Hi, a regional hospital authority is tendering for transport in its central stores, and I want us to bid. They need a low, two-way automated vehicle that carries carts and bins on its back along set routes, so staff stop pushing half-tonne loads. It must take 500 kg, centred, on a footprint up to 1,600 x 800 mm. Some aisles are dead ends, so it has to run equally well both ways and turn on the spot inside a 2.2 m circle. At a transfer station both ends of the vehicle must stop within 15 mm of the mark.

Keep it within 2,100 x 1,000 mm, no higher than 400 mm and under 350 kg. The floors are dry indoor concrete with 3% slopes and hollows or humps up to 8 mm. I'd like at least 1 m/s loaded, and 8 hours between charges with the vehicle rolling about half the time. They already have 48 V charging. It has to satisfy ISO 3691-4. The tender also scores upkeep: two of their own fitters must be able to change a battery or a worn tyre, their staff must be able to lay and alter routes, and a dead vehicle must be movable with its load on. Leave a way to fix equipment on top later.

We'd build about 120 a year. The bid only works at roughly €30,000 a vehicle, so aim for €18,000 in parts and labour. We're a sheet-metal and welding shop with a small machine shop. There's no money for moulds or press dies, and final assembly is two people.

---

**1. What the floor and the load ask**

I size for 800 kg gross: 500 kg of load and up to 300 kg of vehicle. Rolling at 2% takes 157 N, the 3% slope 235 N and a start at 0.3 m/s² 240 N. That is 632 N in all. The deck must hold 4,905 N, even when it all stands on one hatch.

**2. A steered drive wheel under each end**

- One steered wheel and a fixed axle is cheapest, but it turns about that axle. Even a 1,600 x 800 body with the axle 300 mm from one end sweeps 2 x √(1,300² + 400²) = 2,720 mm.
- Two fixed wheels amidships, driven at different speeds, turn on the spot. They can't move the body sideways without swinging it, which is awkward when both ends must meet a mark.
- Two steered drive wheels, 1,100 mm apart, correct each end separately. They cost two more motors. Turned to 90° and driven in opposite senses, they spin the body in a 1,903 mm circle.

Each end has its own sensor for a magnetic floor strip, which site staff can lay. A tag reader sits amidships. Four 100 mm swivel casters carry the load.

**3. Traction inside the wheel**

A motor standing over the slewing ring would need 225 + 134 + 10 of travel + 10 of deck = 379 mm. That leaves 21 mm for gearing, and the motor would block the cables' way. So the motor lies along the axle, with a 20:1 planetary reducer inside a 150 x 50 mm tyre.

- Need: 632 / 2 x 0.075 = 23.7 N m per wheel. The drive gives 24 N m continuously and 70 N m at peak.
- 1.2 m/s is 153 rpm at the wheel and 3,060 rpm at the motor, which is good for 3,200.
- The motor's tail sweeps a radius of √(184² + 30²) = 186 mm and clears the guide posts and bulkhead by 10 mm.

**4. Steering with the cables through the middle**

Scrubbing the tyre in place takes about 0.7 x 1,100 N x 17 mm = 13 N m. A 100 W servo, a 40:1 gearbox and a 20-tooth pinion on a 100-tooth ring give 40 N m and 90°/s. The ring is fixed; the fork and gearmotor turn together through ±120°. Five cables rise through the ring and lie in a spiral at least 0.72 m long, so they twist by at most 167° a metre. No slip ring has to be bought.

**5. Springs that keep the driven tyres down**

With six rigid wheels, an 8 mm hollow would leave a drive wheel hanging. Each drive unit therefore slides ±10 mm on four 25 mm posts. Four springs of 4.7 N/mm, pressed in by 47 mm, give 884 N. With about 22 kg of sprung unit, the tyre bears 1,100 N, or 912 N at full droop. Climbing then needs a grip of 316 / 912 = 0.35.

Each post has two ball bushings 99 mm apart, 197 mm above the floor on average. At the motor's peak (933 N at the tyre) the lower one takes 233 x 197 / 99 + 117 = 581 N, against a static rating of 1,570 N.

**6. A shallow truss under a steel deck**

Half the load and half the deck put 3 kN on each side. A 40 x 40 x 3 rail alone between the caster posts, 1,400 mm apart, would see 3,000 x 1,400 / 4 = 1,050 N m, or 216 MPa: too near the 235 MPa yield. Uprights, sills and 35° braces cut the span to 800 mm and the stress to 123 MPa.

The deck is 10 mm steel with two 10 mm aluminium hatches. The hatches rest on steel ledges, whose ends rest on ten-millimetre lugs. With the whole load on one hatch, each lug takes 1,226 N; if it bears at the tip, the weakest section sees 147 MPa.

A caster carries (7,848 - 2,200) / 4 = 1,410 N. If the floor leaves only two diagonal ones bearing, they carry 2,820 N each, against 2,940 N rated. With both drive wheels in 8 mm hollows as well, it is 2,975 N.

**7. Seeing round a body that carries its load on top**

Two laser scanners at opposite corners look out through a 50 mm slot under the deck, so no cart can hide them. From 1.2 m/s, a stop at 1.2 m/s² takes 0.6 m, inside a 1.3 m field. Pressure-sensitive edges guard both ends near the floor, and there is a stop button on each side. A safety relay separate from the controller picks the fields and watches the speed.

**8. Energy for a shift**

Rolling at 1.2 m/s takes 188 W, or about 250 W from the battery. At half duty, with 100 W of controls, that is 225 W. The 48 V, 60 Ah pack holds 2,880 Wh, enough for about 12 hours.

**9. What €18,000 rules out**

Moulded covers and cast forks need tooling that 120 vehicles can't repay. Flat sheet, sawn tube and laser-cut plate replace them, and motors, reducers, slewing rings and casters are catalogue types.

**Making**

- Frame: S235 tube, sawn or mitred, vented where welds close it, MIG-welded and powder-coated.
- Shell: 1.5 mm DC01, laser-cut, folded or rolled, TIG-welded, seams ground flush. Its eight round button cups are spun over a turned former, which needs no press die.
- Deck: laser-cut steel, edges broken on the router. It also has four countersunk corner holes.
- Module hatch: twelve tapped holes for later equipment, closed by sealed set screws.
- Battery hatch: a recess 3 mm deep for the handle, cut on the router.
- Drive plates: 6061, laser-cut, then bored and drilled. Dowels fit a hole and a slot, so scatter in their spacing doesn't jam them.
- Rims: C45, turned. Pinions: 16MnCr5, hobbed and case-hardened.
- Cable combs and pinion guards: PA12, printed.

**Assembly**

1. Weld and coat frame, shell and deck; fit casters and floor sensors.
2. Build each drive unit upwards from the motor cheek; tighten the guide posts last, once the bushings have set them.
3. Lower the drive units in and screw them to the cross tubes.
4. Lower the wired electrical plate between the deck lugs, with 3 mm a side, then the battery, with 8 mm.
5. Drop the fitted shell over its eight pins and screw it down from above; the leads at each end join at one connector, and those of the screen and the other side controls are connected singly.
6. Fit the deck by hoist, as it weighs about 90 kg with its ledges, then the hatches; zero the steering and test every stop.

For a tyre, the vehicle goes on stands. Two screws free the outer cheek and eight free the rim; the motor and its cables stay. The tyre is pressed onto the rim, so the site keeps a spare rim with its tyre on. The battery lifts out through its hatch.

**Check against the brief**

- 500 kg, centred: met by calculation, except that two casters may briefly carry 1% over their rating, and braking puts more on the leading one: stronger casters must replace them. All on one hatch: to be tested. A lug sees 147 MPa, but a ledge alone would see 226 at its threads, so it relies on the deck that it is welded to. Nothing keeps a cart from rolling off: the deck needs stops that hold it without play on every side and open for loading. With tyres that grip at 0.7, both on 8 mm humps, and 149 N of rolling drag, they must bear 500 / 760 x (0.7 x 2,500 + 149) = 1,249 N. How they are to fit carts and bins of different sizes has to be worked out.
- Footprint: met, 1,790 x 900 mm for loads of 1,600 x 800. The handle is sunk 3 mm into its hatch; laid on top, it would stand 3 mm proud, and flat-bottomed bins would need feet or strips.
- Size: met, 1,850 x 902 x 350 mm over screw heads, within 2,100 x 1,000 x 400. The cart stops may rise 50 mm above the deck.
- Mass: met. Adding up the pieces gives nearer 300 kg than the 260 kg estimate, under the 350 allowed; weigh the first one, as the torque and caster sums allow only 300.
- Turning circle: met, 1.90 m of 2.2. Both directions: met, with a drive unit, strip sensor and safety edge at each end.
- Speed: met, 1.2 m/s against 1. Slope: met, as a steady climb takes 392 / 2 x 0.075 = 14.7 N m of the 24. A start on it leaves only 0.3 N m of continuous torque to spare, but can draw on the peak.
- 8 mm unevenness: met for travel, with one hollow or hump at a time; a drive wheel on a hump while the casters beside it stand in a hollow, or the reverse, needs 16 mm where there are 10. That stays open: the units need 16 mm each way on softer springs, unless the buyer can rule such spots out. At 260 kg empty, both drive wheels on 8 mm humps leave the casters only about 50 N in all, and at 10 mm they lift.
- Stopping within 15 mm: to be tested.
- 8 hours: to be tested; 12 estimated. 48 V charging: met in voltage; whether their chargers suit this battery, its plug and its 12 V pilot input is to be tested.
- ISO 3691-4: missed for a cart that can roll off, and for a person lying down. The scanners look about 320 mm above the floor, so only the end edges find him, and from full speed the vehicle then runs on for 0.6 m; the sides don't find him at all. The scanners and their slot must come down to look out below 200 mm, the thickness of the standard's lying test body; that costs the side controls their place, and the layout has to be worked out. None of the changes that this list asks for is in the model below yet, and all of them hold up its release. The rest is to be tested. A loaded quick stop down the slope needs a grip of 519 / 1,100 = 0.47, or 0.55 with both drive wheels in 8 mm hollows, which a dusty or wet floor may not give. The field must cover the longest laden stop measured on the stores' own floors and slopes, from sighting to standstill, plus the scanner's tolerance. From its corner a scanner with 2 m of reach covers the full width only √(2,000² - 831²) - 149 = 1,670 mm ahead of the bumper; if the stop needs more, the top speed must come down.
- Battery and tyre by two fitters: to be tested; the battery weighs 28 kg.
- Routes laid by staff: met for strip and tags; the route software is to be tested. Equipment on top: met, by the module hatch's eight M8 and four M12 threads.
- Moving a dead vehicle: missed if its drive wheels stand across the way out, else to be tested. A 1.5 Ah standby battery holds the brakes open for two hours at 0.7 A, but the vehicle rolls only the way its drive wheels happen to point. Each drive unit needs a way to turn its wheel by hand from outside, with the load on; the tyre asks for 13 N m, and the gearbox's drag has to be measured. Ground clearance is only 25 mm at the forks.
- €18,000 and €30,000: not costed. Catalogue drives and untooled sheet, tube and plate serve them, but parts and labour must be added up before the bid.
- Final assembly by two, 120 a year: not shown; the hours per vehicle have to be timed on the first one.

design.py (build123d, millimetres) builds the pieces and their assembly, and ends with product, the parts list, where each made piece names the folder of its shop programs. Its other words: bodies: what moves as one, the first standing still; joins: how the copies of a body hold; joints: a tree, each at 0 in the pose drawn; stops: copies that meet at the end of a range; couples: gears, screws, belts and cables; followers: pushed along until they touch; rolls: how it runs on the floor; springs: their two ends; cables: drawn only; order: each copy with the way it comes from, and how far; show: about six seconds of the product at work; along: threaded on before the wire is fixed; carries: the load of its use; yearly: how many are made in a year; spec: the ratings, loads, sizes and flows of such a product; drives: what moves each axis; tools: tool points with their payload. Part 1 of 4:

FILE: design.py
"""Two-way backpack AGV for 500 kg: a welded frame on four casters and two sprung, steered drive wheels."""

from functools import cache
from math import acos, asin, atan2, cos, degrees, hypot, pi, radians, sin, tan

from build123d import *


# ---------------------------------------------------------------- body
LENGTH, WIDTH, HEIGHT = 1850, 900, 350
BUMPER_OUT, BUMPER_CORNER_OUT, BUMPER_H, BUMPER_Z, BUMPER_R = 30, 22, 25, 40, 10
APEX = LENGTH / 2 - BUMPER_OUT
END_R, CORNER_R = 1460, 80
LAND = 3  # straight between the bow and the corner of an end skin
SEAM_X = 700  # ground-flush weld between side and end skins
SKIN_T, SKIN_Z, SKIN_FLANGE, OPENING_R = 1.5, 40, 25, 1
SHELF_T, SHELF_Z = 1.5, 290
SKIN_H = SHELF_Z - SHELF_T - SKIN_Z
SKIN_IN = WIDTH / 2 - SKIN_T
SHELL_PINS_X, SHELL_PIN_Y, SHELL_PIN, SHELL_PIN_HOLE = (-600, -200, 200, 600), 435, (6, 12), 6.2  # tapered pins, welded into the floor plate
SHELL_HOLE = 9  # for the pins and the screws, wide enough for the scatter of both weldments
RISER_X, RISER_Y, RISER_H = 724, 334, 49.5

# The outline of an end, measured along the skin from its middle
BOW = asin((WIDTH / 2 - CORNER_R) / hypot(END_R - CORNER_R, LAND)) - atan2(LAND, END_R - CORNER_R)
CORNER_X, CORNER_Y = APEX - END_R + (END_R - CORNER_R) * cos(BOW) - LAND * sin(BOW), WIDTH / 2 - CORNER_R
S_BOW = END_R * BOW
S_CORNER = S_BOW + LAND
S_SIDE = S_CORNER + CORNER_R * (pi / 2 - BOW)
S_SEAM = S_SIDE + CORNER_X - SEAM_X
S_DIAGONAL = S_SIDE - CORNER_R * pi / 4

LIGHT_Z, LIGHT_H, LIGHT_DEPTH, LIGHT_PLAY = 231, 6, 9, 0.4
LIGHT_S = (S_CORNER - 28, S_SIDE - 1)
WINDOW_Z, WINDOW_W, WINDOW_H, WINDOW_R = 269, 39, 19, 3
RAIL_HALF, BUMPER_SCREWS_S = 370, [116 * k for k in range(-3, 4)]
EDGE_LEAD_S, EDGE_LEAD_D, EDGE_SLEEVE = -382, 6, 5  # for the safety edge's lead
BUMPER_RAIL = [(0, -7.2), (3, -7.2), (3, -8), (4, -8), (6, -6.5), (6, 6.5), (4, 8), (3, 8), (3, 7.2), (0, 7.2)]  # barbed section

# ---------------------------------------------------------------- deck
DECK_T = 10
DECK_Z = HEIGHT - DECK_T
DECK_HOLE_X, DECK_HOLE_Y, DECK_HOLE_D, DECK_SINK_D = 790, 400, 11, 21
HATCH_L, HATCH_W, HATCH_R, HATCH_GAP = 445, 586, 5, 1
MODULE_HATCH_X, BATTERY_HATCH_X = -462, 350
HATCH_SCREW_X, HATCH_SCREWS_Y = 207.5, (-280, -99, 99, 280)
MODULE_PCD, MODULE_SQUARE = 306, 298
BLANK_SUNK = 2  # set screws with thread sealant close these holes until a top module is fitted
HANDLE_L, HANDLE_W, HANDLE_T, HANDLE_SCREWS = 70, 110, 3, (56, 96)
HANDLE_POCKET = (30, 76, 18)
LEDGE_W, LEDGE_T, LEDGE_L, LEDGE_SHIFT, DECK_SCREW_Y = 40, 10, 578, 7, 250
LEDGE_HOLE, LEDGE_POCKET = 12, (22, 5)  # each deck screw floats by 2 with its flange

# ---------------------------------------------------------------- side controls
PANEL_Z = 190
STOP_X, CUP_D, CUP_DEPTH, CUP_R, BUTTON_HOLE, STOP_STROKE = -553, 68, 26, 3.5, 22.3, 4  # IEC 60947 hole for 22 mm buttons
RESET_X, RELEASE_X, CHARGE_X, OVERRIDE_X, JOG_PITCH = -290, -200, -110, 200, 90  # far side, with a jog button on each side of the override key
PUSH_STROKE, OVERRIDE_TURN, RELEASE_TURN = 3, 45, 90
ISOLATOR_X, ISOLATOR_OPENING, ISOLATOR_DEPTH, ISOLATOR_FLANGE = -452, 72, 26.5, 20
ISOLATOR_BOX_SCREWS, ISOLATOR_SQUARE, ISOLATOR_HOLE = (95, 39), 48, 14
GAUGE_X, GAUGE_Z, GAUGE_SIZE, SCRIBE = -447, 237, (50, 16), (0.3, 0.3)  # the outline of a blank for a gauge, scribed on the skin
SCREEN_X, SCREEN_Z, SCREEN_OPENING, SCREEN_TILT, SCREEN_FOOT = -270, 185, (222, 160), 10, 9
SCREEN_CUTOUT, SCREEN_BEZEL, SCREEN_GLASS = (192, 138), (200, 146, 6), (154, 88)  # 7 inch panel
SCREEN_DEPTH = SCREEN_FOOT + SCREEN_OPENING[1] / 2 * tan(radians(SCREEN_TILT))
SCANNER_OUT, SCANNER_SIDE, SCANNER_BASE, SCANNER_SUNK = 16, 50, 35, 29
SCANNER_SCREWS, SCANNER_HANGERS = 40, [(u, v) for u in (-22, 14) for v in (-41, 41)]
SCANNER_BRACKET = (-30, 26, 94, 68, 5)  # back, front, width, gap, floor
ANTENNA_AT = (50, 390)

# ---------------------------------------------------------------- frame
TUBE, TUBE_R, RAIL_WALL, SILL_WALL, POST_WALL, POST_R = 40, 4, 3, 2, 4, 6
CASTER_X, CASTER_Y, CASTER_H, CASTER_TRAIL, CASTER_WHEEL = 675, 310, 135, 35, 100
CASTER_HOLES, CASTER_PAD, CASTER_OPENING = (85, 70), (120, 100, 10), 186
DRIVE_X, BEARER_SPAN, DRIVE_OPENING = 550, 300, 394
INNER_X, OUTER_X = DRIVE_X - BEARER_SPAN / 2, DRIVE_X + BEARER_SPAN / 2
FLOOR_T = 1.5
SILL_Z, RAIL_Z = SKIN_Z + TUBE, DECK_Z - TUBE
BEARER_L, UPRIGHT_L, POST_L = 2 * CASTER_Y - TUBE, RAIL_Z - SILL_Z, RAIL_Z - CASTER_H - CASTER_PAD[2]
HANGER_Y, FLOOR_BEARERS_X = 175, (-245, 130, 200, 315)
BRACE, BRACE_WALL, BRACE_R, BRACE_ANGLE, BRACE_Z = 25, 2, 3, 35, 188
BRACE_L = (BEARER_SPAN - TUBE) / cos(radians(BRACE_ANGLE))
BEAM_SET_BACK, BEAM_HALF, SILL_CAP_T, TIE_ANGLE = 6.5, 330, 4, 28
BEAM_R = END_R - BEAM_SET_BACK - BRACE / 2
STRUT_ANGLE = degrees(asin(HANGER_Y / (BEAM_R - BRACE / 2)))
STRUT_X = OUTER_X + TUBE / 2
STRUT_L = APEX - END_R + ((BEAM_R - BRACE / 2) ** 2 - HANGER_Y ** 2 - (BRACE / 2 / cos(radians(STRUT_ANGLE))) ** 2) ** 0.5 - STRUT_X
TIE_X = INNER_X + TUBE / 2 + SILL_CAP_T
TIE_L = (OUTER_X - TUBE / 2 - TIE_X) / cos(radians(TIE_ANGLE))
BULKHEAD_T, BULKHEAD_H, BULKHEAD_FLANGE, BULKHEAD_NOTCH = 1, 198, 15, (5, 172)  # the notches clear the cable trays
SERVICE_X, SERVICE_Y, SCANNER_WAY = ((60, 380), (420, 560)), (340, 420), (815, 425, 50)  # hand holes under the shell's controls and scanners
BRIDGE_SCREWS_Y, PLATE_SCREW_Y = (-200, -145, 145, 200), 215
LUG_W, SHELF_LUG, SHELF_LUG_HOLE, DECK_LUG = 30, (35, 6), 22, (52, 10)  # electrical plate and battery are lowered between the deck lugs' tips
TRAY_T, TRAY_W, TRAY_Z, TRAY_FLANGE = 1.2, 50, 242, 27
TRAY_TIES_X, TIE_SLOT_R, TIE_SLOT_Y = [120 * k + 60 for k in range(-5, 5)], 3, (10, 42)
LOOM_X, LOOM_IN, LOOM_SIZE, LOOM_SCREWS = 620, 22, (60, 38, 18), 40  # the shell's leads unplug here
STRIP_X, STRIP_SENSOR, STRIP_Z, STRIP_FOOT_X, STRIP_SCREW_Y, STRIP_SCREW_Z = 795, (22, 170, 40), 30, -18, 60, 58
STRIP_BRACKET = (2, 30, 33, 150)  # thickness, foot, height, width
READER_X, READER_SIDE, READER_SCREWS, READER_LEAD_Y = -90, 80, (98, 60), 34
SOUNDER_Y, SOUNDER_SCREWS = 378, 56

# ---------------------------------------------------------------- drive unit
WHEEL_D, WHEEL_W, BAND_D, RIM_D, RIM_BORE, RIM_WEB, RIM_PCD, RIM_COUNTERBORE = 150, 50, 132, 126, 100, 9, 112, 14
AXLE_Z, RIM_LIP_D, RIM_FACE = WHEEL_D / 2, 129, -WHEEL_W / 2 - 3  # the tyre's band lies between the rim's lip and the reducer's flange
STUB_D, STUB_COLLAR, BEARING_D, BEARING_W, BEARING_PLAY = 20, 26, 47, 14, 0.01  # bearing 6204; its outer ring slides in an H7 bore
CHEEK_Y, CHEEK_T, CHEEK_TOP, CHEEK_R, CHEEK_WINDOW = 35, 15, 120, 50, (44, 25)
CHEEK_MID = CHEEK_Y + CHEEK_T / 2
CHEEK_SCREW_X, CHEEK_DOWEL_X, EAR_SCREW_X, EAR_X, EAR_T = 39, 53, 62, 72, 22
MOTOR_SIDE, MOTOR_PILOT, MOTOR_PCD, MOTOR_SHAFT, MOTOR_FLANGE = 60, 50, 70, 14, 8  # 60 mm servo flange
REDUCER_PCD, REDUCER_RATIO = 80, 20
SUN_D, SUN_COLLAR, SUN_SHOULDER, SHAFT_PLAY = 24, 32, 4, 0.02  # the reducer's input shaft, whose keyed bore is F7
TABLE_Z, TABLE_T, TABLE_R, TABLE_LOBE, TABLE_BORE = 175, 15, 88, 32, 80
MODULE, RING_TEETH, PINION_TEETH, BACKLASH = 2, 100, 20, 0.15
PINION_Y = -MODULE * (RING_TEETH + PINION_TEETH) / 2
PINION_Z, PINION_W, PINION_BORE, KEY_W, KEY_TOP = 193, 22, 12, 4, 7.8  # DIN 6885 key 4 x 4
GEARBOX_SIDE, GEARBOX_L, GEARBOX_PILOT, GEARBOX_PCD, GEARBOX_RATIO = 42, 58, 35, 50, 40
RING_Z, RING_H, RING_STEP, RING_BORE, RACE_D, RING_BODY = TABLE_Z + TABLE_T, 35, 4, 96, 150, 192
INNER_PCD, OUTER_PCD, STOP_PIN_D, STEER_RANGE, STEER_STOP = 124, 172, 10, 120, 123
FLOAT_Z, FLOAT_T, FLOAT_EAR, FLOAT_SLOT_R, FLOAT_TONGUE_R = RING_Z + RING_H, 15, 32, 69, 48
FLOAT_TOP, FLOAT_EDGE_Y, FLOAT_WINDOW = FLOAT_Z + FLOAT_T, 175, (52, 113, 149)  # half width, from and to
GUIDE_X, GUIDE_Y, GUIDE_D, GUIDE_FLATS, TRAVEL = 92, 188, 25, (22, 12), 10  # the posts stand 10 outside the sweep of the traction motor
POST_M, POST_THREAD, POST_DRILL = 12, 24, 30
BUSH_D, BUSH_L, BUSH_FLANGE, BUSH_PCD, BUSH_COUNTERBORE = 40, 59, (50, 62, 8), 51, (9, 5.1)  # linear ball bushing LMK25UU, with a square flange at one end
# Each post runs in two bushings, 99 apart and 197 above the floor, which take the tyre's force as a couple: 580 N on one at the motor's peak, against 1570 N static
SPACER_D, SPACER_BORE, SPACER_L = 60, 40, 40
SPACER_Z = FLOAT_Z - BUSH_FLANGE[2] - SPACER_L
BUSH_FOOT, BUSH_TOP, LOWER_FLANGE_Z = SPACER_Z - BUSH_L, SPACER_Z + SPACER_L + BUSH_L, SPACER_Z - BUSH_FLANGE[2]
GUIDE_L = RAIL_Z - BUSH_FOOT + TRAVEL + GUIDE_FLATS[1] + 2
SEAT_FLANGE, SEAT_L = (54, 3), RAIL_Z - BUSH_TOP - TRAVEL
SPRING_D, SPRING_WIRE, SPRING_COILS, SPRING_FREE, SPRING_L = 52, 4, 5, 104, RAIL_Z - SEAT_FLANGE[1] - FLOAT_TOP
JACK_M, JACK_L, JACK_X, JACK_Y, JACK_HOLE, JACK_POCKET, JACK_ENGAGED = 8, 100, -25, 162, 10, (22, 4), 13
BRIDGE_T, BRIDGE_SIZE, BRIDGE_WINDOW = 12, (330, 430), (276, 290)
COMB_AT, FORK_COMB_Y, COMB_SIZE, COMB_SCREW_X = (30, -155), 76, (62, 12, 12), 26
CABLE_WAYS = {"steering": (-18, 5), "traction encoder": (-10, 5), "traction": (0, 8), "traction brake": (10, 5), "steering encoder": (18, 5)}  # place in the row, diameter
GLAND_D, GLAND_T, GLAND_SLIT, GLAND_Y, CABLE_GRIP = 98, 6, 0.5, -15, 0.4
LOOP_R, LOOP_RISE_R, LOOP_TRAY, LOOP_SPACER, LOOP_SCREWS = 82, 32, (248, 100, 3), (3.2, 8, 20), (80, 208)
GUARD_R, GUARD_WALL, GUARD_H, GUARD_ROOF, GUARD_EAR, GUARD_GAP, GUARD_SCREW_AT = 28, 3, 31, 3, (12, 8), 2, (32, -114)
LIMIT_GAP, LIMIT_HOLES, PLUNGER_OUT, PLUNGER_STROKE = 11, ((-6, 4), (17, 11)), 7, 5.5

# ---------------------------------------------------------------- electrics
BATTERY_X, BATTERY_SIZE, BATTERY_STEP = 254, (185, 460, 228), (55, 300, 50)
FUSE_AT, FUSE_SCREWS = (-72, -20), 96  # on the battery's step, under its hatch
PAN_T, PAN_LIP, STRAP_SIZE, PAD_SIZE, PAD_SQUEEZE, PAD_Y = 1.5, 25, (530, 30, 8), (30, 60, 6), 2, 190
PLATE_T, PLATE_X0, PLATE_X1, PLATE_W, PLATE_LIP = 1.5, -348, 150, 470, 16
PLATE_Z = SILL_Z + PLATE_T
SERVOS_X, SERVO_Y, SERVO_SCREWS = (-175, -90, -5, 80), -48, (20, 134)
POWER_Y, CONTACTORS_X, CONTACTOR_SCREWS, RESISTOR_X, RESISTOR_SCREWS = -175, (-5, -185), 66, -95, (35, 37)
# Fuses, safety modules and terminals stand in a row under the module hatch; converter, radio and standby battery on a second rail beside the battery
BUS_X, BUS_Y, BUS_SCREWS, CONTROL_FUSE_X, CONTROL_FUSE_Y = -318, -122, 124, -281, -186
DIN_X, DIN_Y, DIN_L, SUPPLY_X, SUPPLY_Y, SUPPLY_L, DIN_END = -306, 98, 260, 90, 127, 190, 8
DIN_WIDTH = {"End clamp": 8, "Brake relay": 36, "Safety relay": 45, "Output module": 22.5, "Speed monitor": 22.5, "Terminal block": 36, "Converter": 50, "Radio": 32, "Standby battery": 54}
DIN_ROWS = {(DIN_X, DIN_Y): ("End clamp", "Brake relay", "Safety relay", "Output module", "Output module", "Speed monitor", "Speed monitor", "Terminal block", "End clamp"),
            (SUPPLY_X, SUPPLY_Y): ("End clamp", "Converter", "Radio", "Standby battery", "End clamp")}
BOARD_X, BOARD_Y, BOARD_SIZE, BOARD_R, STANDOFF_L, HEADER_H = -105, 140, (220, 100, 1.6), 3, 12, 8.6
BOARD_HOLES = [(x, y) for x in (-105, 0, 105) for y in (-45, 45)]
BOARD_PLUGS = {"rear scanner": (-85, 41), "light 1": (-62, 41), "light 2": (-48, 41), "light 3": (-34, 41), "light 4": (-20, 41), "sounder": (13, 41), "rear strip": (32, 41),
               "front strip": (56, 41), "front scanner": (74, 41), "jog": (91, 41),
               "screen": (-58, -41), "drives": (-37, -41), "supply": (-18, -41), "reader": (16, -41), "safety": (37, -41), "radio": (58, -41), "battery": (85, -41)}

# ---------------------------------------------------------------- threads and holes
FRAME_M, DEVICE_M, CASTER_M, SHELL_M, DECK_M, HANDLE_M, COMB_M, GUARD_M, BUMPER_M, BOX_M, SCANNER_M, LIMIT_M = 6, 4, 10, 6, 8, 4, 4, 4, 3, 3, 3, 3
MODULE_CIRCLE_M, MODULE_SQUARE_M, BUSH_M, LOOP_M, HANGER_THREAD, HANGER_DRILL = 8, 12, 5, 3, 8, 11
WIDE = {6: 7, 12: 13.5}  # for screws into the weldments, and for the guide posts, which find their own places
CLEAR = {3: 3.4, 4: 4.5, 5: 5.5, 6: 6.6, 8: 9, 10: 11, 12: 12.5}
PITCH = {3: 0.5, 4: 0.7, 5: 0.8, 6: 1, 8: 1.25, 10: 1.5, 12: 1.75}
SINK = {3: 6.9, 4: 9.2, 8: 18.2}  # for ISO 10642 heads
COUNTERBORE = {4: (8, 4.5), 5: (9.5, RIM_COUNTERBORE), 6: (11, 6.5), 8: (14, 8.5)}
CLINCH_HOLE, RIVET_HOLE, RIVET_SINK, RIVET_L = {3: 4.2, 4: 5.4}, 9, 11, 14
STANDOFF_HOLE, DOWEL, PIN_PRESS, VENT, LEAD_IN = 4.2, 6, 0.03, 4, 0.5
DOWEL_L, DOWEL_DEPTH, DOWEL_SEAT, DOWEL_SLOT = 16, 10, DOWEL + 0.02, 8  # a pair is pressed halfway into one piece, and slides into a hole and a slot of the other
PLATE_BREAK, SHEET_BREAK = 0.5, 0.3  # on the cut edges that a hand meets: routed on deck and hatches, deburred by hand on floor plate, shelf and skins
UP, DOWN = (Align.CENTER, Align.CENTER, Align.MIN), (Align.CENTER, Align.CENTER, Align.MAX)


# ================================================================ patterns and sketches
def grid(length, width, x=0, y=0):
    return [(x + u * length / 2, y + v * width / 2) for u in (-1, 1) for v in (-1, 1)]


def ring_of(pcd, count, start=0, x=0, y=0):
    return [(x + pcd / 2 * cos(a), y + pcd / 2 * sin(a)) for a in (radians(start + 360 * k / count) for k in range(count))]


def outline(corners):
    """A face inside corners (x, y) or (x, y, radius)."""
    points, turns = [Vector(c[0], c[1]) for c in corners], []
    for k, here in enumerate(points):
        r = corners[k][2] if len(corners[k]) > 2 else 0
        back, on = (points[k - 1] - here).normalized(), (points[(k + 1) % len(points)] - here).normalized()
        half = radians(back.get_angle(on)) / 2
        turns.append([here + back * (r / tan(half)), here + (back + on).normalized() * (r / sin(half) - r), here + on * (r / tan(half))] if r else [here])
    edges = []
    for turn, following in zip(turns, turns[1:] + turns[:1]):
        edges += [Edge.make_three_point_arc(*turn)] if len(turn) > 1 else []
        edges += [Edge.make_line(turn[-1], following[0])] if (turn[-1] - following[0]).length > 1e-6 else []
    return upward(Face(Wire(edges)))


def upward(face):
    return face if face.normal_at().Z > 0 else -face


def folded(line, t):
    """The section of a sheet of thickness t along its middle line, with bends of inside radius t."""
    points, sides = [Vector(*p) for p in line], {1: [], -1: []}
    for k, here in enumerate(points):
        a = (here - points[k - 1] if k else points[1] - here).normalized()
        b = (points[k + 1] - here).normalized() if k + 1 < len(points) else a
        mitre, turn = Vector(-a.Y - b.Y, a.X + b.X) / (1 + a.dot(b)), a.cross(b).Z
        for side in sides:
            p = here + mitre * (side * t / 2)
            sides[side].append((p.X, p.Y, 0 if abs(turn) < 1e-6 else t if turn * side > 0 else 2 * t))
    return outline(sides[-1] + sides[1][::-1])


def on_end(s, off=0):
    """The point s along the front end's skin and off outside it, with the angle of the normal there."""
    a, side = abs(s), -1 if s < 0 else 1
    angle = min(a, S_BOW) / END_R + (min(max(a, S_CORNER), S_SIDE) - S_CORNER) / CORNER_R
    if a <= S_BOW:
        x, y = APEX - END_R + (END_R + off) * cos(angle), (END_R + off) * sin(angle)
    else:
        run = min(a - S_CORNER, 0) + max(a - S_SIDE, 0)
        x, y = CORNER_X + (CORNER_R + off) * cos(angle) - run * sin(angle), CORNER_Y + (CORNER_R + off) * sin(angle) + run * cos(angle)
    return x, side * y, side * degrees(angle)


def end_edges(s0, s1, off):
    stations = [s0, *(s for s in (-S_SIDE, -S_CORNER, -S_BOW, S_BOW, S_CORNER, S_SIDE) if s0 + 1e-6 < s < s1 - 1e-6), s1]
    edges = []
    for a, b in zip(stations, stations[1:]):
        p, q, r = (on_end(s, off) for s in (a, (a + b) / 2, b))
        edges.append(Edge.make_line(p[:2], r[:2]) if abs(p[2] - r[2]) < 1e-6 else Edge.make_three_point_arc(p[:2], q[:2], r[:2]))
    return edges


def end_band(s0, s1, inner, outer):
    """The strip that follows the front end from s0 to s1, between two distances from the skin's face."""
    closers = [Edge.make_line(on_end(s, inner)[:2], on_end(s, outer)[:2]) for s in (s0, s1)]
    return upward(Face(Wire(end_edges(s0, s1, inner) + end_edges(s0, s1, outer) + closers)))


def plan(off=0):
    """The outline of the body seen from above."""
    front = end_edges(-S_SIDE, S_SIDE, off)
    sides = [Edge.make_line((-CORNER_X, y), (CORNER_X, y)) for y in (WIDTH / 2 + off, -WIDTH / 2 - off)]
    return upward(Face(Wire(front + [e.rotate(Axis.Z, 180) for e in front] + sides)))


def end_place(s, off, z):
    """On the front end, with z out of the skin."""
    x, y, angle = on_end(s, off)
    return Pos(x, y, z) * Rot(0, 0, angle) * Rot(0, 90, 0)


def gear(teeth, backlash):
    """Involute teeth of 20 degrees, the first one on +x."""
    pitch = MODULE * teeth / 2
    base, tip, root = pitch * cos(radians(20)), pitch + MODULE, pitch - 1.25 * MODULE
    involute = lambda r: tan(acos(min(base / r, 1))) - acos(min(base / r, 1))
    half = lambda r: (pi * MODULE / 2 - backlash) / (2 * pitch) + involute(pitch) - involute(r)
    at = lambda r, a: (r * cos(a), r * sin(a))
    low, edges = max(base, root), []
    for k in range(teeth):
        a, step = 2 * pi * k / teeth, 2 * pi / teeth
        for side in (-1, 1):
            edges.append(Edge.make_three_point_arc(*(at(r, a + side * half(r)) for r in (low, (low + tip) / 2, tip))))
            edges += [Edge.make_line(at(root, a + side * half(low)), at(low, a + side * half(low)))] if low > root else []
        edges.append(Edge.make_three_point_arc(at(tip, a - half(tip)), at(tip, a), at(tip, a + half(tip))))
        edges.append(Edge.make_three_point_arc(at(root, a + half(low)), at(root, a + step / 2), at(root, a + step - half(low))))
    return upward(Face(Wire(edges)))


# ================================================================ features, used inside BuildPart
def turned(profile, mode=Mode.ADD):
    """A body of revolution about z from (radius, z) corners."""
    revolve(Plane.XZ * outline(profile), Axis.Z, mode=mode)


def block(x0, x1, y0, y1, z0, z1, r=0, mode=Mode.ADD):
    extrude(Pos(0, 0, z0) * outline([(x0, y0, r), (x1, y0, r), (x1, y1, r), (x0, y1, r)]), z1 - z0, dir=(0, 0, 1), mode=mode)


def slab(length, width, z0, z1, r=0, mode=Mode.ADD):
    block(-length / 2, length / 2, -width / 2, width / 2, z0, z1, r, mode)


def rounds(spots, d, z0, z1, plane=Plane.XY, mode=Mode.ADD):
    with Locations(*(plane.location * Pos(x, y, z0) for x, y in spots)):
        Cylinder(d / 2, z1 - z0, align=UP, mode=mode)


def holes(spots, d, z0=-100, z1=100, plane=Plane.XY):
    rounds(spots, d, z0, z1, plane, Mode.SUBTRACT)


def countersinks(spots, d, top, z, plane=Plane.XY):
    with Locations(*(plane.location * Pos(x, y, z) for x, y in spots)):
        Cone(d / 2, top / 2, (top - d) / 2, align=DOWN, mode=Mode.SUBTRACT)


def seats(spots, d, z0, z1, plane=Plane.XY):
    """Bored, reamed or tapped holes with a lead-in at z1."""
    holes(spots, d, z0, z1, plane)
    countersinks(spots, d, d + 2 * LEAD_IN, z1, plane)


def dowel_seats(pair, z0, z1, plane=Plane.XY):
    """A hole for the first dowel and a slot along x for the second, which takes up the scatter of their distance. Both have a lead-in at z1."""
    seats(pair[:1], DOWEL_SEAT, z0, z1, plane)
    slot, mouth = (plane * Pos(*pair[1], z1) * outline([(u * (DOWEL_SLOT / 2 + more), v * (DOWEL_SEAT / 2 + more), DOWEL_SEAT / 2 + more) for u, v in ((-1, -1), (1, -1), (1, 1), (-1, 1))])
                   for more in (0, LEAD_IN))
    extrude(slot, z0 - z1, mode=Mode.SUBTRACT)
    extrude(-mouth, LEAD_IN, taper=45, mode=Mode.SUBTRACT)


def counterbores(spots, size, z):
    holes(spots, CLEAR[size])
    holes(spots, COUNTERBORE[size][0], z - COUNTERBORE[size][1], z)


def tube(side, wall, length, r=TUBE_R):
    """Square tube along x."""
    with BuildSketch(Plane.YZ) as section:
        RectangleRounded(side, side, r)
        RectangleRounded(side - 2 * wall, side - 2 * wall, r - wall, mode=Mode.SUBTRACT)
    extrude(section.sketch, length / 2, both=True)


def along_x(xs):
    return [(x, 0) for x in xs]


ORIGIN = [(0, 0)]
CUT = Mode.SUBTRACT


# ================================================================ frame
def make_top_rail():
    with BuildPart() as p:
        tube(TUBE, RAIL_WALL, 2 * OUTER_X + TUBE)
    return p.part


def make_sill():
    with BuildPart() as p:
        tube(TUBE, SILL_WALL, 2 * INNER_X + TUBE)
        holes(ORIGIN, VENT, 0, TUBE)
    return p.part


def make_sill_cap():
    with BuildPart() as p:
        slab(TUBE, TUBE, 0, SILL_CAP_T, TUBE_R)
    return p.part


def make_upright():
    with BuildPart() as p:
        tube(TUBE, SILL_WALL, UPRIGHT_L)
        holes(ORIGIN, VENT, 0, TUBE)
    return p.part


POST_VENT = -POST_L / 4


def make_caster_post():
    with BuildPart() as p:
        tube(TUBE, POST_WALL, POST_L, POST_R)
        holes([(POST_VENT, 0)], VENT, 0, TUBE)
    return p.part


DRIVE_BEARER_HOLES, FLOOR_BEARER_HOLES = along_x(BRIDGE_SCREWS_Y), along_x((-PLATE_SCREW_Y, PLATE_SCREW_Y))


def bearer(wall, spots):
    """A cross tube, countersunk for flush rivet nuts; holes that stay empty vent it."""
    tube(TUBE, wall, BEARER_L)
    holes(spots, RIVET_HOLE, 0, TUBE)
    countersinks(spots, RIVET_HOLE, RIVET_SINK, TUBE / 2)


def make_drive_bearer():
    with BuildPart() as p:
        bearer(RAIL_WALL, DRIVE_BEARER_HOLES)
    return p.part


def make_floor_bearer():
    with BuildPart() as p:
        bearer(SILL_WALL, FLOOR_BEARER_HOLES)
    return p.part


def mitred_tube(length, start, end):
    """The small tube, sawn at two angles."""
    a, b = (BRACE * tan(radians(angle)) for angle in (start, end))
    tube(BRACE, BRACE_WALL, length + 2 * BRACE, BRACE_R)
    extrude(outline([(-length / 2 - a, -BRACE), (length / 2 - b, -BRACE), (length / 2 + b, BRACE), (-length / 2 + a, BRACE)]), BRACE, both=True, mode=Mode.INTERSECT)


def make_brace():
    with BuildPart() as p:
        mitred_tube(BRACE_L, BRACE_ANGLE, BRACE_ANGLE)
        holes(ORIGIN, VENT, 0, BRACE)
    return p.part


def make_bumper_beam():
    """A blow on the bumper goes through it, the struts and the ties into the sills."""
    with BuildPart() as p:
        with BuildSketch(Plane(end_place(-BEAM_HALF, BEAM_R - END_R, 0) * Rot(90, 0, 0))) as section:
            RectangleRounded(BRACE, BRACE, BRACE_R)
            RectangleRounded(BRACE - 2 * BRACE_WALL, BRACE - 2 * BRACE_WALL, BRACE_R - BRACE_WALL, mode=CUT)
        revolve(section.sketch, Axis((APEX - END_R, 0, 0), (0, 0, 1)), 2 * degrees(BEAM_HALF / END_R))
    return p.part


def make_nose_strut():
    with BuildPart() as p:
        mitred_tube(STRUT_L, 0, STRUT_ANGLE)
        holes(ORIGIN, VENT, -BRACE, 0, Plane.XZ)
    return p.part


def make_tie():
    with BuildPart() as p:
        mitred_tube(TIE_L, TIE_ANGLE, TIE_ANGLE)
        holes(ORIGIN, VENT, -BRACE, 0, Plane.XZ)
    return p.part


def make_bulkhead():
    """It keeps what the tyres throw from the electrics. Its face to the wheel is x = 0."""
    t, (notch, notch_z) = BULKHEAD_T, BULKHEAD_NOTCH
    with BuildPart() as p:
        extrude(Plane.XZ * folded([(-t / 2, 0), (-t / 2, BULKHEAD_H - t / 2), (BULKHEAD_FLANGE - t, BULKHEAD_H - t / 2)], t), BEARER_L / 2, both=True)
        for y in (-BEARER_L / 2, BEARER_L / 2):
            block(-t, BULKHEAD_FLANGE, y - notch, y + notch, notch_z, BULKHEAD_H, mode=CUT)
    return p.part


def make_caster_pad():
    with BuildPart() as p:
        slab(*CASTER_PAD[:2], 0, CASTER_PAD[2], 8)
        holes(grid(*CASTER_HOLES), CASTER_M)
    return p.part


def make_shelf_lug():
    with BuildPart() as p:
        extrude(outline([(0, -LUG_W / 2), (SHELF_LUG[0], -LUG_W / 2, 6), (SHELF_LUG[0], LUG_W / 2, 6), (0, LUG_W / 2)]), SHELF_LUG[1])
        holes([(SHELF_LUG_HOLE, 0)], SHELL_M)
    return p.part


DECK_LUG_THREAD, DECK_LUG_RELIEF = BEARER_L / 2 - DECK_SCREW_Y, BEARER_L / 2 - HATCH_SCREWS_Y[-1]


def make_deck_lug():
    with BuildPart() as p:
        extrude(outline([(0, -LUG_W / 2), (DECK_LUG[0], -LUG_W / 2, 6), (DECK_LUG[0], LUG_W / 2, 6), (0, LUG_W / 2)]), DECK_LUG[1])
        holes([(DECK_LUG_THREAD, 0)], DECK_M)
        holes([(DECK_LUG_RELIEF, 0)], CLEAR[DECK_M])  # room for the tip of a hatch screw
    return p.part


SHELL_PINS = [(x, v * SHELL_PIN_Y) for v in (-1, 1) for x in SHELL_PINS_X]
STRIP_FEET = [(u * (STRIP_X + STRIP_FOOT_X), v * STRIP_SCREW_Y) for u in (1, -1) for v in (-1, 1)]
READER_FEET, SOUNDER_FEET = grid(*READER_SCREWS, READER_X), grid(SOUNDER_SCREWS, SOUNDER_SCREWS, 0, SOUNDER_Y)
FLOOR_NUTS = STRIP_FEET + READER_FEET + SOUNDER_FEET


def make_floor_plate(deburred=True):
    with BuildPart() as p:
        extrude(plan(-1), FLOOR_T)
        holes(along_x((-DRIVE_X, DRIVE_X)), DRIVE_OPENING)
        r, (x, y, corner) = CASTER_OPENING / 2, SCANNER_WAY
        for u, v in grid(2, 2):  # each caster's opening runs on under the corner
            spots = ((CASTER_X - r, CASTER_Y - r, r), (x, CASTER_Y - r, r), (x, y, corner), (CASTER_X - r, y, r))
            extrude(outline([(u * a, v * b, c) for a, b, c in spots]), FLOOR_T, mode=CUT)
        for u in (-1, 1):
            block(u * STRIP_X - u, u * (STRIP_X + STRIP_SENSOR[0] + 6), -STRIP_SENSOR[1] / 2 - 6, STRIP_SENSOR[1] / 2 + 6, 0, FLOOR_T, 2, CUT)
        block(READER_X - READER_SIDE / 2 - 1, READER_X + READER_SIDE / 2 + 1, -READER_SIDE / 2 - 1, READER_SIDE / 2 + 1, 0, FLOOR_T, 4, CUT)
        for u in (-1, 1):  # air for the servo drives
            for x in range(-200, 100, 40):
                block(x - 4, x + 4, u * 100, u * 240, 0, FLOOR_T, 4, CUT)
        for x0, x1 in SERVICE_X:
            for u, v in grid(2, 2):
                block(u * x0, u * x1, v * SERVICE_Y[0], v * SERVICE_Y[1], 0, FLOOR_T, 20, CUT)
        holes([(0, SOUNDER_Y), *ring_of(20, 6, 0, 0, SOUNDER_Y), *ring_of(40, 12, 0, 0, SOUNDER_Y)], 5)
        if deburred:
            chamfer(p.edges().filter_by(Plane.XY), SHEET_BREAK)
        holes(SHELL_PINS, SHELL_PIN_HOLE)
        holes(FLOOR_NUTS, CLINCH_HOLE[DEVICE_M])
    return p.part


def make_shell_pin():
    d, length = SHELL_PIN
    with BuildPart() as p:
        turned([(0, -1.5), (d, -1.5), (d, 0), (d / 2, 0), (d / 2, length - 5), (1, length), (0, length)])
    return p.part


PAN_L, PAN_W = BATTERY_SIZE[0], BATTERY_SIZE[1] + 2


def make_battery_pan():
    y = PAN_W / 2 + 1.5 * PAN_T
    with BuildPart() as p:
        extrude(Plane.YZ * folded([(-y, PAN_LIP), (-y, PAN_T / 2), (y, PAN_T / 2), (y, PAN_LIP)], PAN_T), PAN_L / 2 + PAN_T, both=True)
        x = PAN_L / 2 + 2.5 * PAN_T
        extrude(Plane.XZ * folded([(-x, PAN_LIP), (-x, PAN_T / 2), (x, PAN_T / 2), (x, PAN_LIP)], PAN_T), PAN_W / 2, both=True)
    return p.part


# ================================================================ deck
def make_deck():
    with BuildPart() as p:
        extrude(plan(), DECK_T)
        for x in (MODULE_HATCH_X, BATTERY_HATCH_X):
            length, width = HATCH_L / 2 + HATCH_GAP, HATCH_W / 2 + HATCH_GAP
            block(x - length, x + length, -width, width, 0, DECK_T, HATCH_R + HATCH_GAP, CUT)
        chamfer(p.edges().filter_by(Plane.XY), PLATE_BREAK)
        holes(grid(2 * DECK_HOLE_X, 2 * DECK_HOLE_Y), DECK_HOLE_D)
        countersinks(grid(2 * DECK_HOLE_X, 2 * DECK_HOLE_Y), DECK_HOLE_D, DECK_SINK_D, DECK_T)
    return p.part


LEDGE_THREADS = [(y, LEDGE_SHIFT) for y in HATCH_SCREWS_Y]
LEDGE_POCKETS = [(-DECK_SCREW_Y, LEDGE_SHIFT), (DECK_SCREW_Y, LEDGE_SHIFT)]


def make_ledge():
    with BuildPart() as p:
        slab(LEDGE_L, LEDGE_W, -LEDGE_T / 2, LEDGE_T / 2)
        holes(LEDGE_THREADS, DECK_M)
        holes(LEDGE_POCKETS, LEDGE_HOLE)
        holes(LEDGE_POCKETS, LEDGE_POCKET[0], LEDGE_T / 2 - LEDGE_POCKET[1], LEDGE_T / 2)
    return p.part


HATCH_SCREWS = [(u * HATCH_SCREW_X, y) for u in (-1, 1) for y in HATCH_SCREWS_Y]
MODULE_CIRCLE = ring_of(MODULE_PCD, 8)


def hatch_screw_holes():
    holes(HATCH_SCREWS, CLEAR[DECK_M])
    countersinks(HATCH_SCREWS, CLEAR[DECK_M], SINK[DECK_M], DECK_T)


def make_module_hatch():
    with BuildPart() as p:
        slab(HATCH_L, HATCH_W, 0, DECK_T, HATCH_R)
        chamfer(p.edges().filter_by(Plane.XY), PLATE_BREAK)
        hatch_screw_holes()
        seats(MODULE_CIRCLE, MODULE_CIRCLE_M, 0, DECK_T)
        seats(grid(MODULE_SQUARE, MODULE_SQUARE), MODULE_SQUARE_M, 0, DECK_T)
    return p.part


def make_battery_hatch():
    with BuildPart() as p:
        slab(HATCH_L, HATCH_W, 0, DECK_T, HATCH_R)
        slab(HANDLE_POCKET[0] + 12, HANDLE_POCKET[1] + 6, 0, DECK_T, 4, CUT)
        slab(HANDLE_L + 1, HANDLE_W + 1, DECK_T - HANDLE_T, DECK_T, 3.5, CUT)  # the handle lies flush, so that flat-bottomed bins stand level
        levels = p.edges().group_by(Axis.Z)
        chamfer([*levels[0], *levels[-1]], PLATE_BREAK)
        hatch_screw_holes()
        holes(grid(*HANDLE_SCREWS), HANDLE_M)
    return p.part


def make_handle():
    length, width, depth = HANDLE_POCKET
    with BuildPart() as p:
        slab(HANDLE_L, HANDLE_W, 0, HANDLE_T, 3)
        chamfer(p.edges().group_by(Axis.Z)[-1], 1)
        slab(length + 11, width + 5, -depth, 0, 4)
        slab(length + 14, width + 12, HANDLE_T - 0.6, HANDLE_T, 3, CUT)
        slab(length, width, 0, HANDLE_T, 2, CUT)
        slab(length + 7, width, 2 - depth, 0, 2, CUT)  # undercut for the fingers
        holes(grid(*HANDLE_SCREWS), CLEAR[HANDLE_M])
        countersinks(grid(*HANDLE_SCREWS), CLEAR[HANDLE_M], SINK[HANDLE_M], HANDLE_T)
    return p.part


# ================================================================ shell
def side_skin():
    """Its face is the plane y = 0 and looks to -y; it stands on z = 0."""
    extrude(Plane.YZ * folded([(SKIN_T / 2, SKIN_H), (SKIN_T / 2, SKIN_T / 2), (SKIN_FLANGE, SKIN_T / 2)], SKIN_T), SEAM_X, both=True)
    holes([(x, WIDTH / 2 - SHELL_PIN_Y) for x in SHELL_PINS_X], SHELL_HOLE, 0, SKIN_T)


def opening_edges(skin):
    """Round the openings in a side skin's face."""
    return [edge for wire in skin.faces().sort_by(Axis.Y)[0].inner_wires() for edge in wire.edges()]


def make_control_skin():
    with BuildPart() as p:
        side_skin()
        holes([(STOP_X, PANEL_Z - SKIN_Z)], CUP_D, plane=Plane.XZ)
        with BuildSketch(Plane.XZ):
            with Locations((ISOLATOR_X, PANEL_Z - SKIN_Z)):
                RectangleRounded(ISOLATOR_OPENING, ISOLATOR_OPENING, OPENING_R)
            with Locations((SCREEN_X, SCREEN_Z - SKIN_Z)):
                RectangleRounded(*SCREEN_OPENING, OPENING_R)
        extrude(amount=-SKIN_T, mode=CUT)
        chamfer(opening_edges(p), SHEET_BREAK)
        holes(grid(*ISOLATOR_BOX_SCREWS, ISOLATOR_X, PANEL_Z - SKIN_Z), CLEAR[BOX_M], plane=Plane.XZ)
        with BuildSketch(Plane.XZ), Locations((GAUGE_X, GAUGE_Z - SKIN_Z)):
            RectangleRounded(GAUGE_SIZE[0] + SCRIBE[0], GAUGE_SIZE[1] + SCRIBE[0], OPENING_R + SCRIBE[0] / 2)
            RectangleRounded(GAUGE_SIZE[0] - SCRIBE[0], GAUGE_SIZE[1] - SCRIBE[0], OPENING_R - SCRIBE[0] / 2, mode=CUT)
        extrude(amount=-SCRIBE[1], mode=CUT)
    return p.part


# Second stop button, charging socket, reset button, override key, brake release key and two jog buttons
FAR_CUPS_X = (STOP_X, -CHARGE_X, -RESET_X, -OVERRIDE_X, -RELEASE_X, JOG_PITCH - OVERRIDE_X, -JOG_PITCH - OVERRIDE_X)


def make_far_skin():
    with BuildPart() as p:
        side_skin()
        holes([(x, PANEL_Z - SKIN_Z) for x in FAR_CUPS_X], CUP_D, plane=Plane.XZ)
        chamfer(opening_edges(p), SHEET_BREAK)
    return p.part


LIGHT_SLOT = (LIGHT_S[0] - LIGHT_PLAY, LIGHT_S[1] + LIGHT_PLAY)
BUMPER_MID = BUMPER_Z + BUMPER_H / 2


def make_end_skin():
    with BuildPart() as p:
        extrude(end_band(-S_SEAM, S_SEAM, -SKIN_T, 0), SKIN_H)
        for s0, s1 in (LIGHT_SLOT, (-LIGHT_SLOT[1], -LIGHT_SLOT[0])):
            extrude(Pos(0, 0, LIGHT_Z - SKIN_Z) * end_band(s0, s1, -3, 1), LIGHT_H / 2 + LIGHT_PLAY, both=True, mode=CUT)
        with BuildSketch(Plane(end_place(S_DIAGONAL, 0, WINDOW_Z - SKIN_Z))):
            RectangleRounded(WINDOW_H, (2 * CORNER_R - SKIN_T) * sin(WINDOW_W / 2 / CORNER_R), WINDOW_R)
        extrude(amount=-10, mode=CUT)
        face = Wire(end_edges(-S_SEAM, S_SEAM, 0))
        outside = p.edges().filter_by(lambda e: face.distance_to(tuple(e @ 0.5)[:2]) < 0.01)
        chamfer(outside.filter_by(lambda e: e.bounding_box().size.Z < WINDOW_H and e.center().Z < SKIN_H - 1), SHEET_BREAK)  # foot, light slots and window; the rest is welded
        with Locations(*(end_place(s, 0, BUMPER_MID - SKIN_Z) for s in BUMPER_SCREWS_S)):
            Hole(CLINCH_HOLE[BUMPER_M] / 2, 5)
        with Locations(end_place(EDGE_LEAD_S, 0, BUMPER_MID - SKIN_Z)):
            Hole(EDGE_LEAD_D / 2, 5)
    return p.part


SCANNERS = [Rot(0, 0, a) * Pos(CORNER_X, CORNER_Y) * Rot(0, 0, 45) * Pos(SCANNER_OUT, 0) for a in (180, 0)]
SHELF_SCREWS = [(u * x, v * (CASTER_Y + TUBE / 2 + SHELF_LUG_HOLE)) for v in (-1, 1) for u in (-1, 1) for x in (INNER_X, OUTER_X)]


def make_shelf():
    with BuildPart() as p:
        extrude(plan(), SHELF_T)
        with BuildSketch(), Locations(*SCANNERS):
            RectangleRounded(SCANNER_SIDE + 2, SCANNER_SIDE + 2, 4)
        extrude(amount=SHELF_T, mode=CUT)
        chamfer(p.edges().group_by(Axis.Z)[-1], SHEET_BREAK)
        slab(2 * RISER_X, 2 * RISER_Y, 0, SHELF_T, SHELF_T, CUT)
        with BuildSketch(), Locations(*SCANNERS), Locations(*SCANNER_HANGERS):
            Circle(CLEAR[SCANNER_M] / 2)
        extrude(amount=SHELF_T, mode=CUT)
        holes(SHELF_SCREWS, SHELL_HOLE)
        holes([ANTENNA_AT], CLEAR[12])
    return p.part


def make_riser():
    x, y = RISER_X + SHELF_T / 2, RISER_Y + SHELF_T / 2
    with BuildPart() as p:
        extrude(folded([(-RISER_X, y), (x, y), (x, -RISER_Y - SHELF_T)], SHELF_T), RISER_H)
    return p.part


SCREEN_SLOPE = SCREEN_OPENING[1] / cos(radians(SCREEN_TILT))
SCREEN_FLAT = (-SCREEN_SLOPE / 2 + SKIN_T * tan(radians(45 - SCREEN_TILT / 2)), SCREEN_SLOPE / 2 - SKIN_T * tan(radians(45 + SCREEN_TILT / 2)))


def make_screen_box():
    """The screen bears on z = 0; the four walls rise to the skin, which leans over it."""
    t, lean, x = SKIN_T, radians(SCREEN_TILT), SCREEN_OPENING[0] / 2 + SKIN_T / 2
    foot, head = -SCREEN_SLOPE / 2 - t / 2 * tan(pi / 4 - lean / 2), SCREEN_SLOPE / 2 + t / 2 * tan(pi / 4 + lean / 2)
    wall = lambda y: (y - 60 * sin(lean), 60 * cos(lean) - t / 2)
    with BuildPart() as p:
        extrude(Plane.YZ * folded([wall(foot), (foot, -t / 2), (head, -t / 2), wall(head)], t), SCREEN_OPENING[0] / 2 - t, both=True)
        extrude(Plane.XZ.offset(-SCREEN_FLAT[1]) * folded([(-x, 60), (-x, -t / 2), (x, -t / 2), (x, 60)], t), SCREEN_FLAT[1] - SCREEN_FLAT[0], dir=(0, -1, 0))
        split(bisect_by=Plane((0, 0, SCREEN_DEPTH / cos(lean)), z_dir=(0, -sin(lean), cos(lean))), keep=Keep.BOTTOM)
        slab(*SCREEN_CUTOUT, -t, 0, OPENING_R, CUT)
    return p.part


def make_isolator_box():
    """The switch bears on z = 0; the flanges lie against the skin."""
    t, x, top = SKIN_T, (ISOLATOR_OPENING + SKIN_T) / 2, ISOLATOR_DEPTH - SKIN_T / 2
    reach, half = ISOLATOR_OPENING / 2 + ISOLATOR_FLANGE, ISOLATOR_OPENING / 2 - SKIN_T
    with BuildPart() as p:
        extrude(Plane.XZ * folded([(-reach, top), (-x, top), (-x, -t / 2), (x, -t / 2), (x, top), (reach, top)], t), half, both=True)
        extrude(Plane.YZ * folded([(-x, ISOLATOR_DEPTH), (-x, -t / 2), (x, -t / 2), (x, ISOLATOR_DEPTH)], t), half, both=True)
        holes(ORIGIN, ISOLATOR_HOLE)
        holes(grid(ISOLATOR_SQUARE, ISOLATOR_SQUARE), CLEAR[4])
        holes(grid(*ISOLATOR_BOX_SCREWS), CLINCH_HOLE[BOX_M])
    return p.part


def make_button_cup():
    r, t = CUP_D / 2, SKIN_T
    with BuildPart() as p:
        turned([(BUTTON_HOLE / 2, -t), (r + t, -t, CUP_R + t), (r + t, CUP_DEPTH), (r, CUP_DEPTH), (r, 0, CUP_R), (BUTTON_HOLE / 2, 0)])
    return p.part

def make_light_lens():
    a, b = (Vector(on_end(s, -SKIN_T)[:2]) for s in LIGHT_S)
    out = Vector(b.Y - a.Y, a.X - b.X)
    with BuildPart() as p:
        extrude(end_band(*LIGHT_S, -SKIN_T, 0.5), LIGHT_H / 2, both=True)
        extrude(outline([tuple(v)[:2] for v in (a, a + out, b + out, b)]), LIGHT_H, both=True, mode=Mode.INTERSECT)  # parallel ends, to enter the slot
        extrude(end_band(LIGHT_S[0] - 12, LIGHT_S[1] + 12, -LIGHT_DEPTH, -SKIN_T), LIGHT_H / 2, both=True)
    return p.part


def make_led_strip():
    with BuildPart() as p:
        extrude(end_band(LIGHT_S[0] - 6, LIGHT_S[1] + 6, -LIGHT_DEPTH - 2, -LIGHT_DEPTH), 2.5, both=True)
    return p.part


def rail_sweep(section, half, mode=Mode.ADD):
    """A section (out of the skin, up) carried round the bow."""
    face = Pos(APEX - END_R, 0) * Rot(0, 0, -degrees(half / END_R)) * Pos(END_R, 0) * (Plane.XZ * outline(section))
    revolve(face, Axis((APEX - END_R, 0, 0), (0, 0, 1)), 2 * degrees(half / END_R), mode=mode)


def make_bumper_rail():
    with BuildPart() as p:
        rail_sweep(BUMPER_RAIL, RAIL_HALF)
        for s in BUMPER_SCREWS_S:
            face = Plane(end_place(s, BUMPER_RAIL[4][0], 0))
            holes(ORIGIN, CLEAR[BUMPER_M], -10, 0, face)
            countersinks(ORIGIN, CLEAR[BUMPER_M], SINK[BUMPER_M] + 2, 1, face)
    return p.part


def make_safety_edge():
    end, r, reach = S_SIDE - 15, CORNER_R + BUMPER_CORNER_OUT, LENGTH / 2 - CORNER_X
    bow = (reach ** 2 + CORNER_Y ** 2 - r ** 2) / (2 * (reach - r))
    tangent = S_CORNER + CORNER_R * (asin(CORNER_Y / (bow - r)) - BOW)
    nose = [Edge.make_three_point_arc(on_end(-tangent, BUMPER_CORNER_OUT)[:2], (LENGTH / 2, 0), on_end(tangent, BUMPER_CORNER_OUT)[:2]),
            *end_edges(tangent, end, BUMPER_CORNER_OUT), *end_edges(-end, -tangent, BUMPER_CORNER_OUT)]
    closers = [Edge.make_line(on_end(s)[:2], on_end(s, BUMPER_CORNER_OUT)[:2]) for s in (-end, end)]
    with BuildPart() as p:
        extrude(upward(Face(Wire(nose + closers + end_edges(-end, end, 0)))), BUMPER_H / 2, both=True)
        fillet([e for e in p.edges().filter_by(Plane.XY) if any(hypot(e.center().X - n.center().X, e.center().Y - n.center().Y) < 0.1 for n in nose)], BUMPER_R)
        slab(LENGTH + 10, WIDTH, -BUMPER_H, BUMPER_H, mode=Mode.INTERSECT)
        extrude(end_band(-S_DIAGONAL + 15, S_DIAGONAL - 15, 10, BUMPER_CORNER_OUT - 4), 8, both=True, mode=CUT)  # switching chamber
        rail_sweep([(-1, -7.2), *BUMPER_RAIL[1:-1], (-1, 7.2)], RAIL_HALF + 1, CUT)
        rounds(ORIGIN, EDGE_LEAD_D - 0.4, -EDGE_SLEEVE, 2, Plane(end_place(EDGE_LEAD_S, 0, 0)))  # sleeve that takes the lead through the skin
    return p.part


def make_scanner_bracket():
    back, front, width, gap, floor = SCANNER_BRACKET
    with BuildPart() as p:
        block(back, front, -width / 2, width / 2, -SCANNER_SUNK - floor, 0)
        block(back, front, -gap / 2, gap / 2, -SCANNER_SUNK, 0, mode=CUT)
        holes(grid(SCANNER_SCREWS, SCANNER_SCREWS), CLEAR[SCANNER_M])
        holes(SCANNER_HANGERS, SCANNER_M, -HANGER_THREAD, 0)
        holes(SCANNER_HANGERS, SCANNER_M - PITCH[SCANNER_M], -HANGER_DRILL, 0)
    return p.part


def make_scanner():
    with BuildPart() as p:
        slab(SCANNER_SIDE, SCANNER_SIDE, 0, SCANNER_BASE, 4)
        chamfer(p.edges().group_by(Axis.Z)[-1], 1)
        turned([(0, SCANNER_BASE), (22, SCANNER_BASE), (22, 52), (22.8, 53), (22.8, 70, 3), (0, 70)])
        rounds(grid(41, 41), 5, SCANNER_BASE, SCANNER_BASE + 1)
        holes(grid(SCANNER_SCREWS, SCANNER_SCREWS), 3, 0, 7)
        rounds([(0, 11)], 9, -SCANNER_SIDE / 2 - 4, 0, Plane.YZ)
    return p.part


# ================================================================ controls: z points out of the panel
def make_screen():
    width, height, t = SCREEN_BEZEL
    with BuildPart() as p:
        slab(width, height, 0, t, 3)
        chamfer(p.edges().group_by(Axis.Z)[-1], 1)
        slab(*SCREEN_GLASS, t - 1.5, t, mode=CUT)
        slab(SCREEN_CUTOUT[0] - 1, SCREEN_CUTOUT[1] - 1, -28, 0, 3)
        for x, y in grid(SCREEN_CUTOUT[0] - 1, 90):
            block(x - 3, x + 3, y - 4, y + 4, -20, -14, mode=CUT)
        block(-16, 16, 20, 34, -34, -28, 2)  # supply and RS-232 socket
    return p.part


def make_screen_glass():
    with BuildPart() as p:
        slab(*SCREEN_GLASS, SCREEN_BEZEL[2] - 1.5, SCREEN_BEZEL[2] - 0.5)
    return p.part


def make_screen_clamp():
    with BuildPart() as p:
        block(-3, 11, -4, 4, -20, -14)
        rounds([(6, 0)], 4, -24, -SKIN_T)
        rounds([(6, 0)], 7, -27, -24)
    return p.part


def make_stop_switch():
    with BuildPart() as p:
        turned([(0, -38), (10.5, -38), (10.5, -16), (11, -16), (11, 0), (22, 0), (22, 3), (17, 9.5), (6.1, 9.5), (6.1, 4), (8.1, 4), (8.1, -6), (0, -6)])
    return p.part


def make_stop_button():
    with BuildPart() as p:
        turned([(0, 1), (8, 1), (8, 4), (6, 4), (6, 9.5 + STOP_STROKE), (19.5, 9.5 + STOP_STROKE), (19.5, 26, 3), (0, 27.5)])
    return p.part


def make_push_switch():
    with BuildPart() as p:
        turned([(0, -38), (10.5, -38), (10.5, -16), (11, -16), (11, 0), (15, 0), (15, 8), (14, 9.5), (11.1, 9.5), (11.1, 1), (6.1, 1), (6.1, -2), (8.1, -2), (8.1, -12), (0, -12)])
    return p.part


def make_push_button():
    with BuildPart() as p:
        turned([(0, -5), (8, -5), (8, -2), (6, -2), (6, 1 + PUSH_STROKE), (11, 1 + PUSH_STROKE), (11, 9, 1), (0, 9)])
    return p.part


def make_key_switch():
    with BuildPart() as p:
        turned([(0, -38), (10.5, -38), (10.5, -16), (11, -16), (11, 0), (15, 0), (15, 4), (14, 5.5), (6.1, 5.5), (6.1, -2), (8.1, -2), (8.1, -5.2), (0, -5.2)])
    return p.part


def make_key():
    with BuildPart() as p:
        turned([(0, -5.1), (8, -5.1), (8, -2.1), (6, -2.1), (6, 6), (0, 6)])
        extrude(Plane.YZ * outline([(-4, 6), (4, 6), (10, 12, 4), (10, 25, 6), (-10, 25, 6), (-10, 12, 4)]), 1.25, both=True)
    return p.part


def make_ring_nut():
    with BuildPart() as p:
        with BuildSketch():
            RegularPolygon(14, 8, major_radius=False)
        extrude(amount=5)
        holes(ORIGIN, 22)
    return p.part


def make_charging_socket():
    with BuildPart() as p:
        turned([(0, -30), (10.5, -30), (10.5, -16), (11, -16), (11, 0), (15, 0), (15, 3), (12.5, 3), (12.5, 14), (10, 14), (10, 4), (0, 4)])
        rounds(along_x((-4.5, 4.5)), 5.5, 4, 12)
        holes(along_x((-4.5, 4.5)), 3, 5, 12)
        rounds(grid(5, 12), 3, 4, 10)  # two pairs of pilot contacts, which close last and open first
        holes(grid(5, 12), 1.5, 5, 10)
    return p.part


def make_isolator():
    with BuildPart() as p:
        slab(60, 60, -8, 0, 4)
        slab(56, 48, -52, -8, 3)
        holes(grid(ISOLATOR_SQUARE, ISOLATOR_SQUARE), 4, -10, 0)
        holes(ORIGIN, 9, -14, 0)
    return p.part


def make_isolator_plate():
    with BuildPart() as p:
        slab(64, 64, 0, 4, 4)
        rounds(ORIGIN, 58, 4, 9)
        holes(ORIGIN, 8.2)
        holes(ORIGIN, 12.4, 0, 3)
        holes(grid(ISOLATOR_SQUARE, ISOLATOR_SQUARE), CLEAR[4], 0, 4)
        countersinks(grid(ISOLATOR_SQUARE, ISOLATOR_SQUARE), CLEAR[4], SINK[4], 4)
    return p.part


def make_isolator_knob():
    with BuildPart() as p:
        turned([(0, -12), (4, -12), (4, 0.5), (6, 0.5), (6, 2.9), (4, 2.9), (4, 9.1), (28, 9.1), (28, 14), (25.5, 14), (24, 11), (0, 11)])
        extrude(Pos(0, 0, 11) * outline([(-3.5, -31, 2), (3.5, -31, 2), (5, 4), (0, 22, 1), (-5, 4)]), 17)
        holes(ORIGIN, 5, 25, 28)
    return p.part


def make_antenna():
    with BuildPart() as p:
        turned([(0, -14), (6, -14), (6, 0), (22, 0), (21, 12, 5), (0, 12)])
    return p.part


# ================================================================ suspension
GUIDES = grid(2 * GUIDE_X, 2 * GUIDE_Y)
BRIDGE_SCREWS = [(u * BEARER_SPAN / 2, y) for u in (-1, 1) for y in BRIDGE_SCREWS_Y]
COMB_SCREWS, FORK_COMB_SCREWS = [(COMB_AT[0] + u * COMB_SCREW_X, COMB_AT[1]) for u in (-1, 1)], grid(2 * COMB_SCREW_X, 2 * FORK_COMB_Y)
JACKS, LOOP_FEET = [(JACK_X, -JACK_Y), (JACK_X, JACK_Y)], grid(*LOOP_SCREWS)
BUSH_HOLES = ring_of(BUSH_PCD, 4, 45)
BUSH_SCREWS = [(x + u, y + v) for x, y in GUIDES for u, v in BUSH_HOLES]
OUTER_SCREWS, OUTER_DOWELS = ring_of(OUTER_PCD, 8, 22.5), ring_of(OUTER_PCD, 2)
INNER_SCREWS, INNER_DOWELS = ring_of(INNER_PCD, 8, 22.5), ring_of(INNER_PCD, 2)
STOP_PIN_AT = (0, -INNER_PCD / 2)
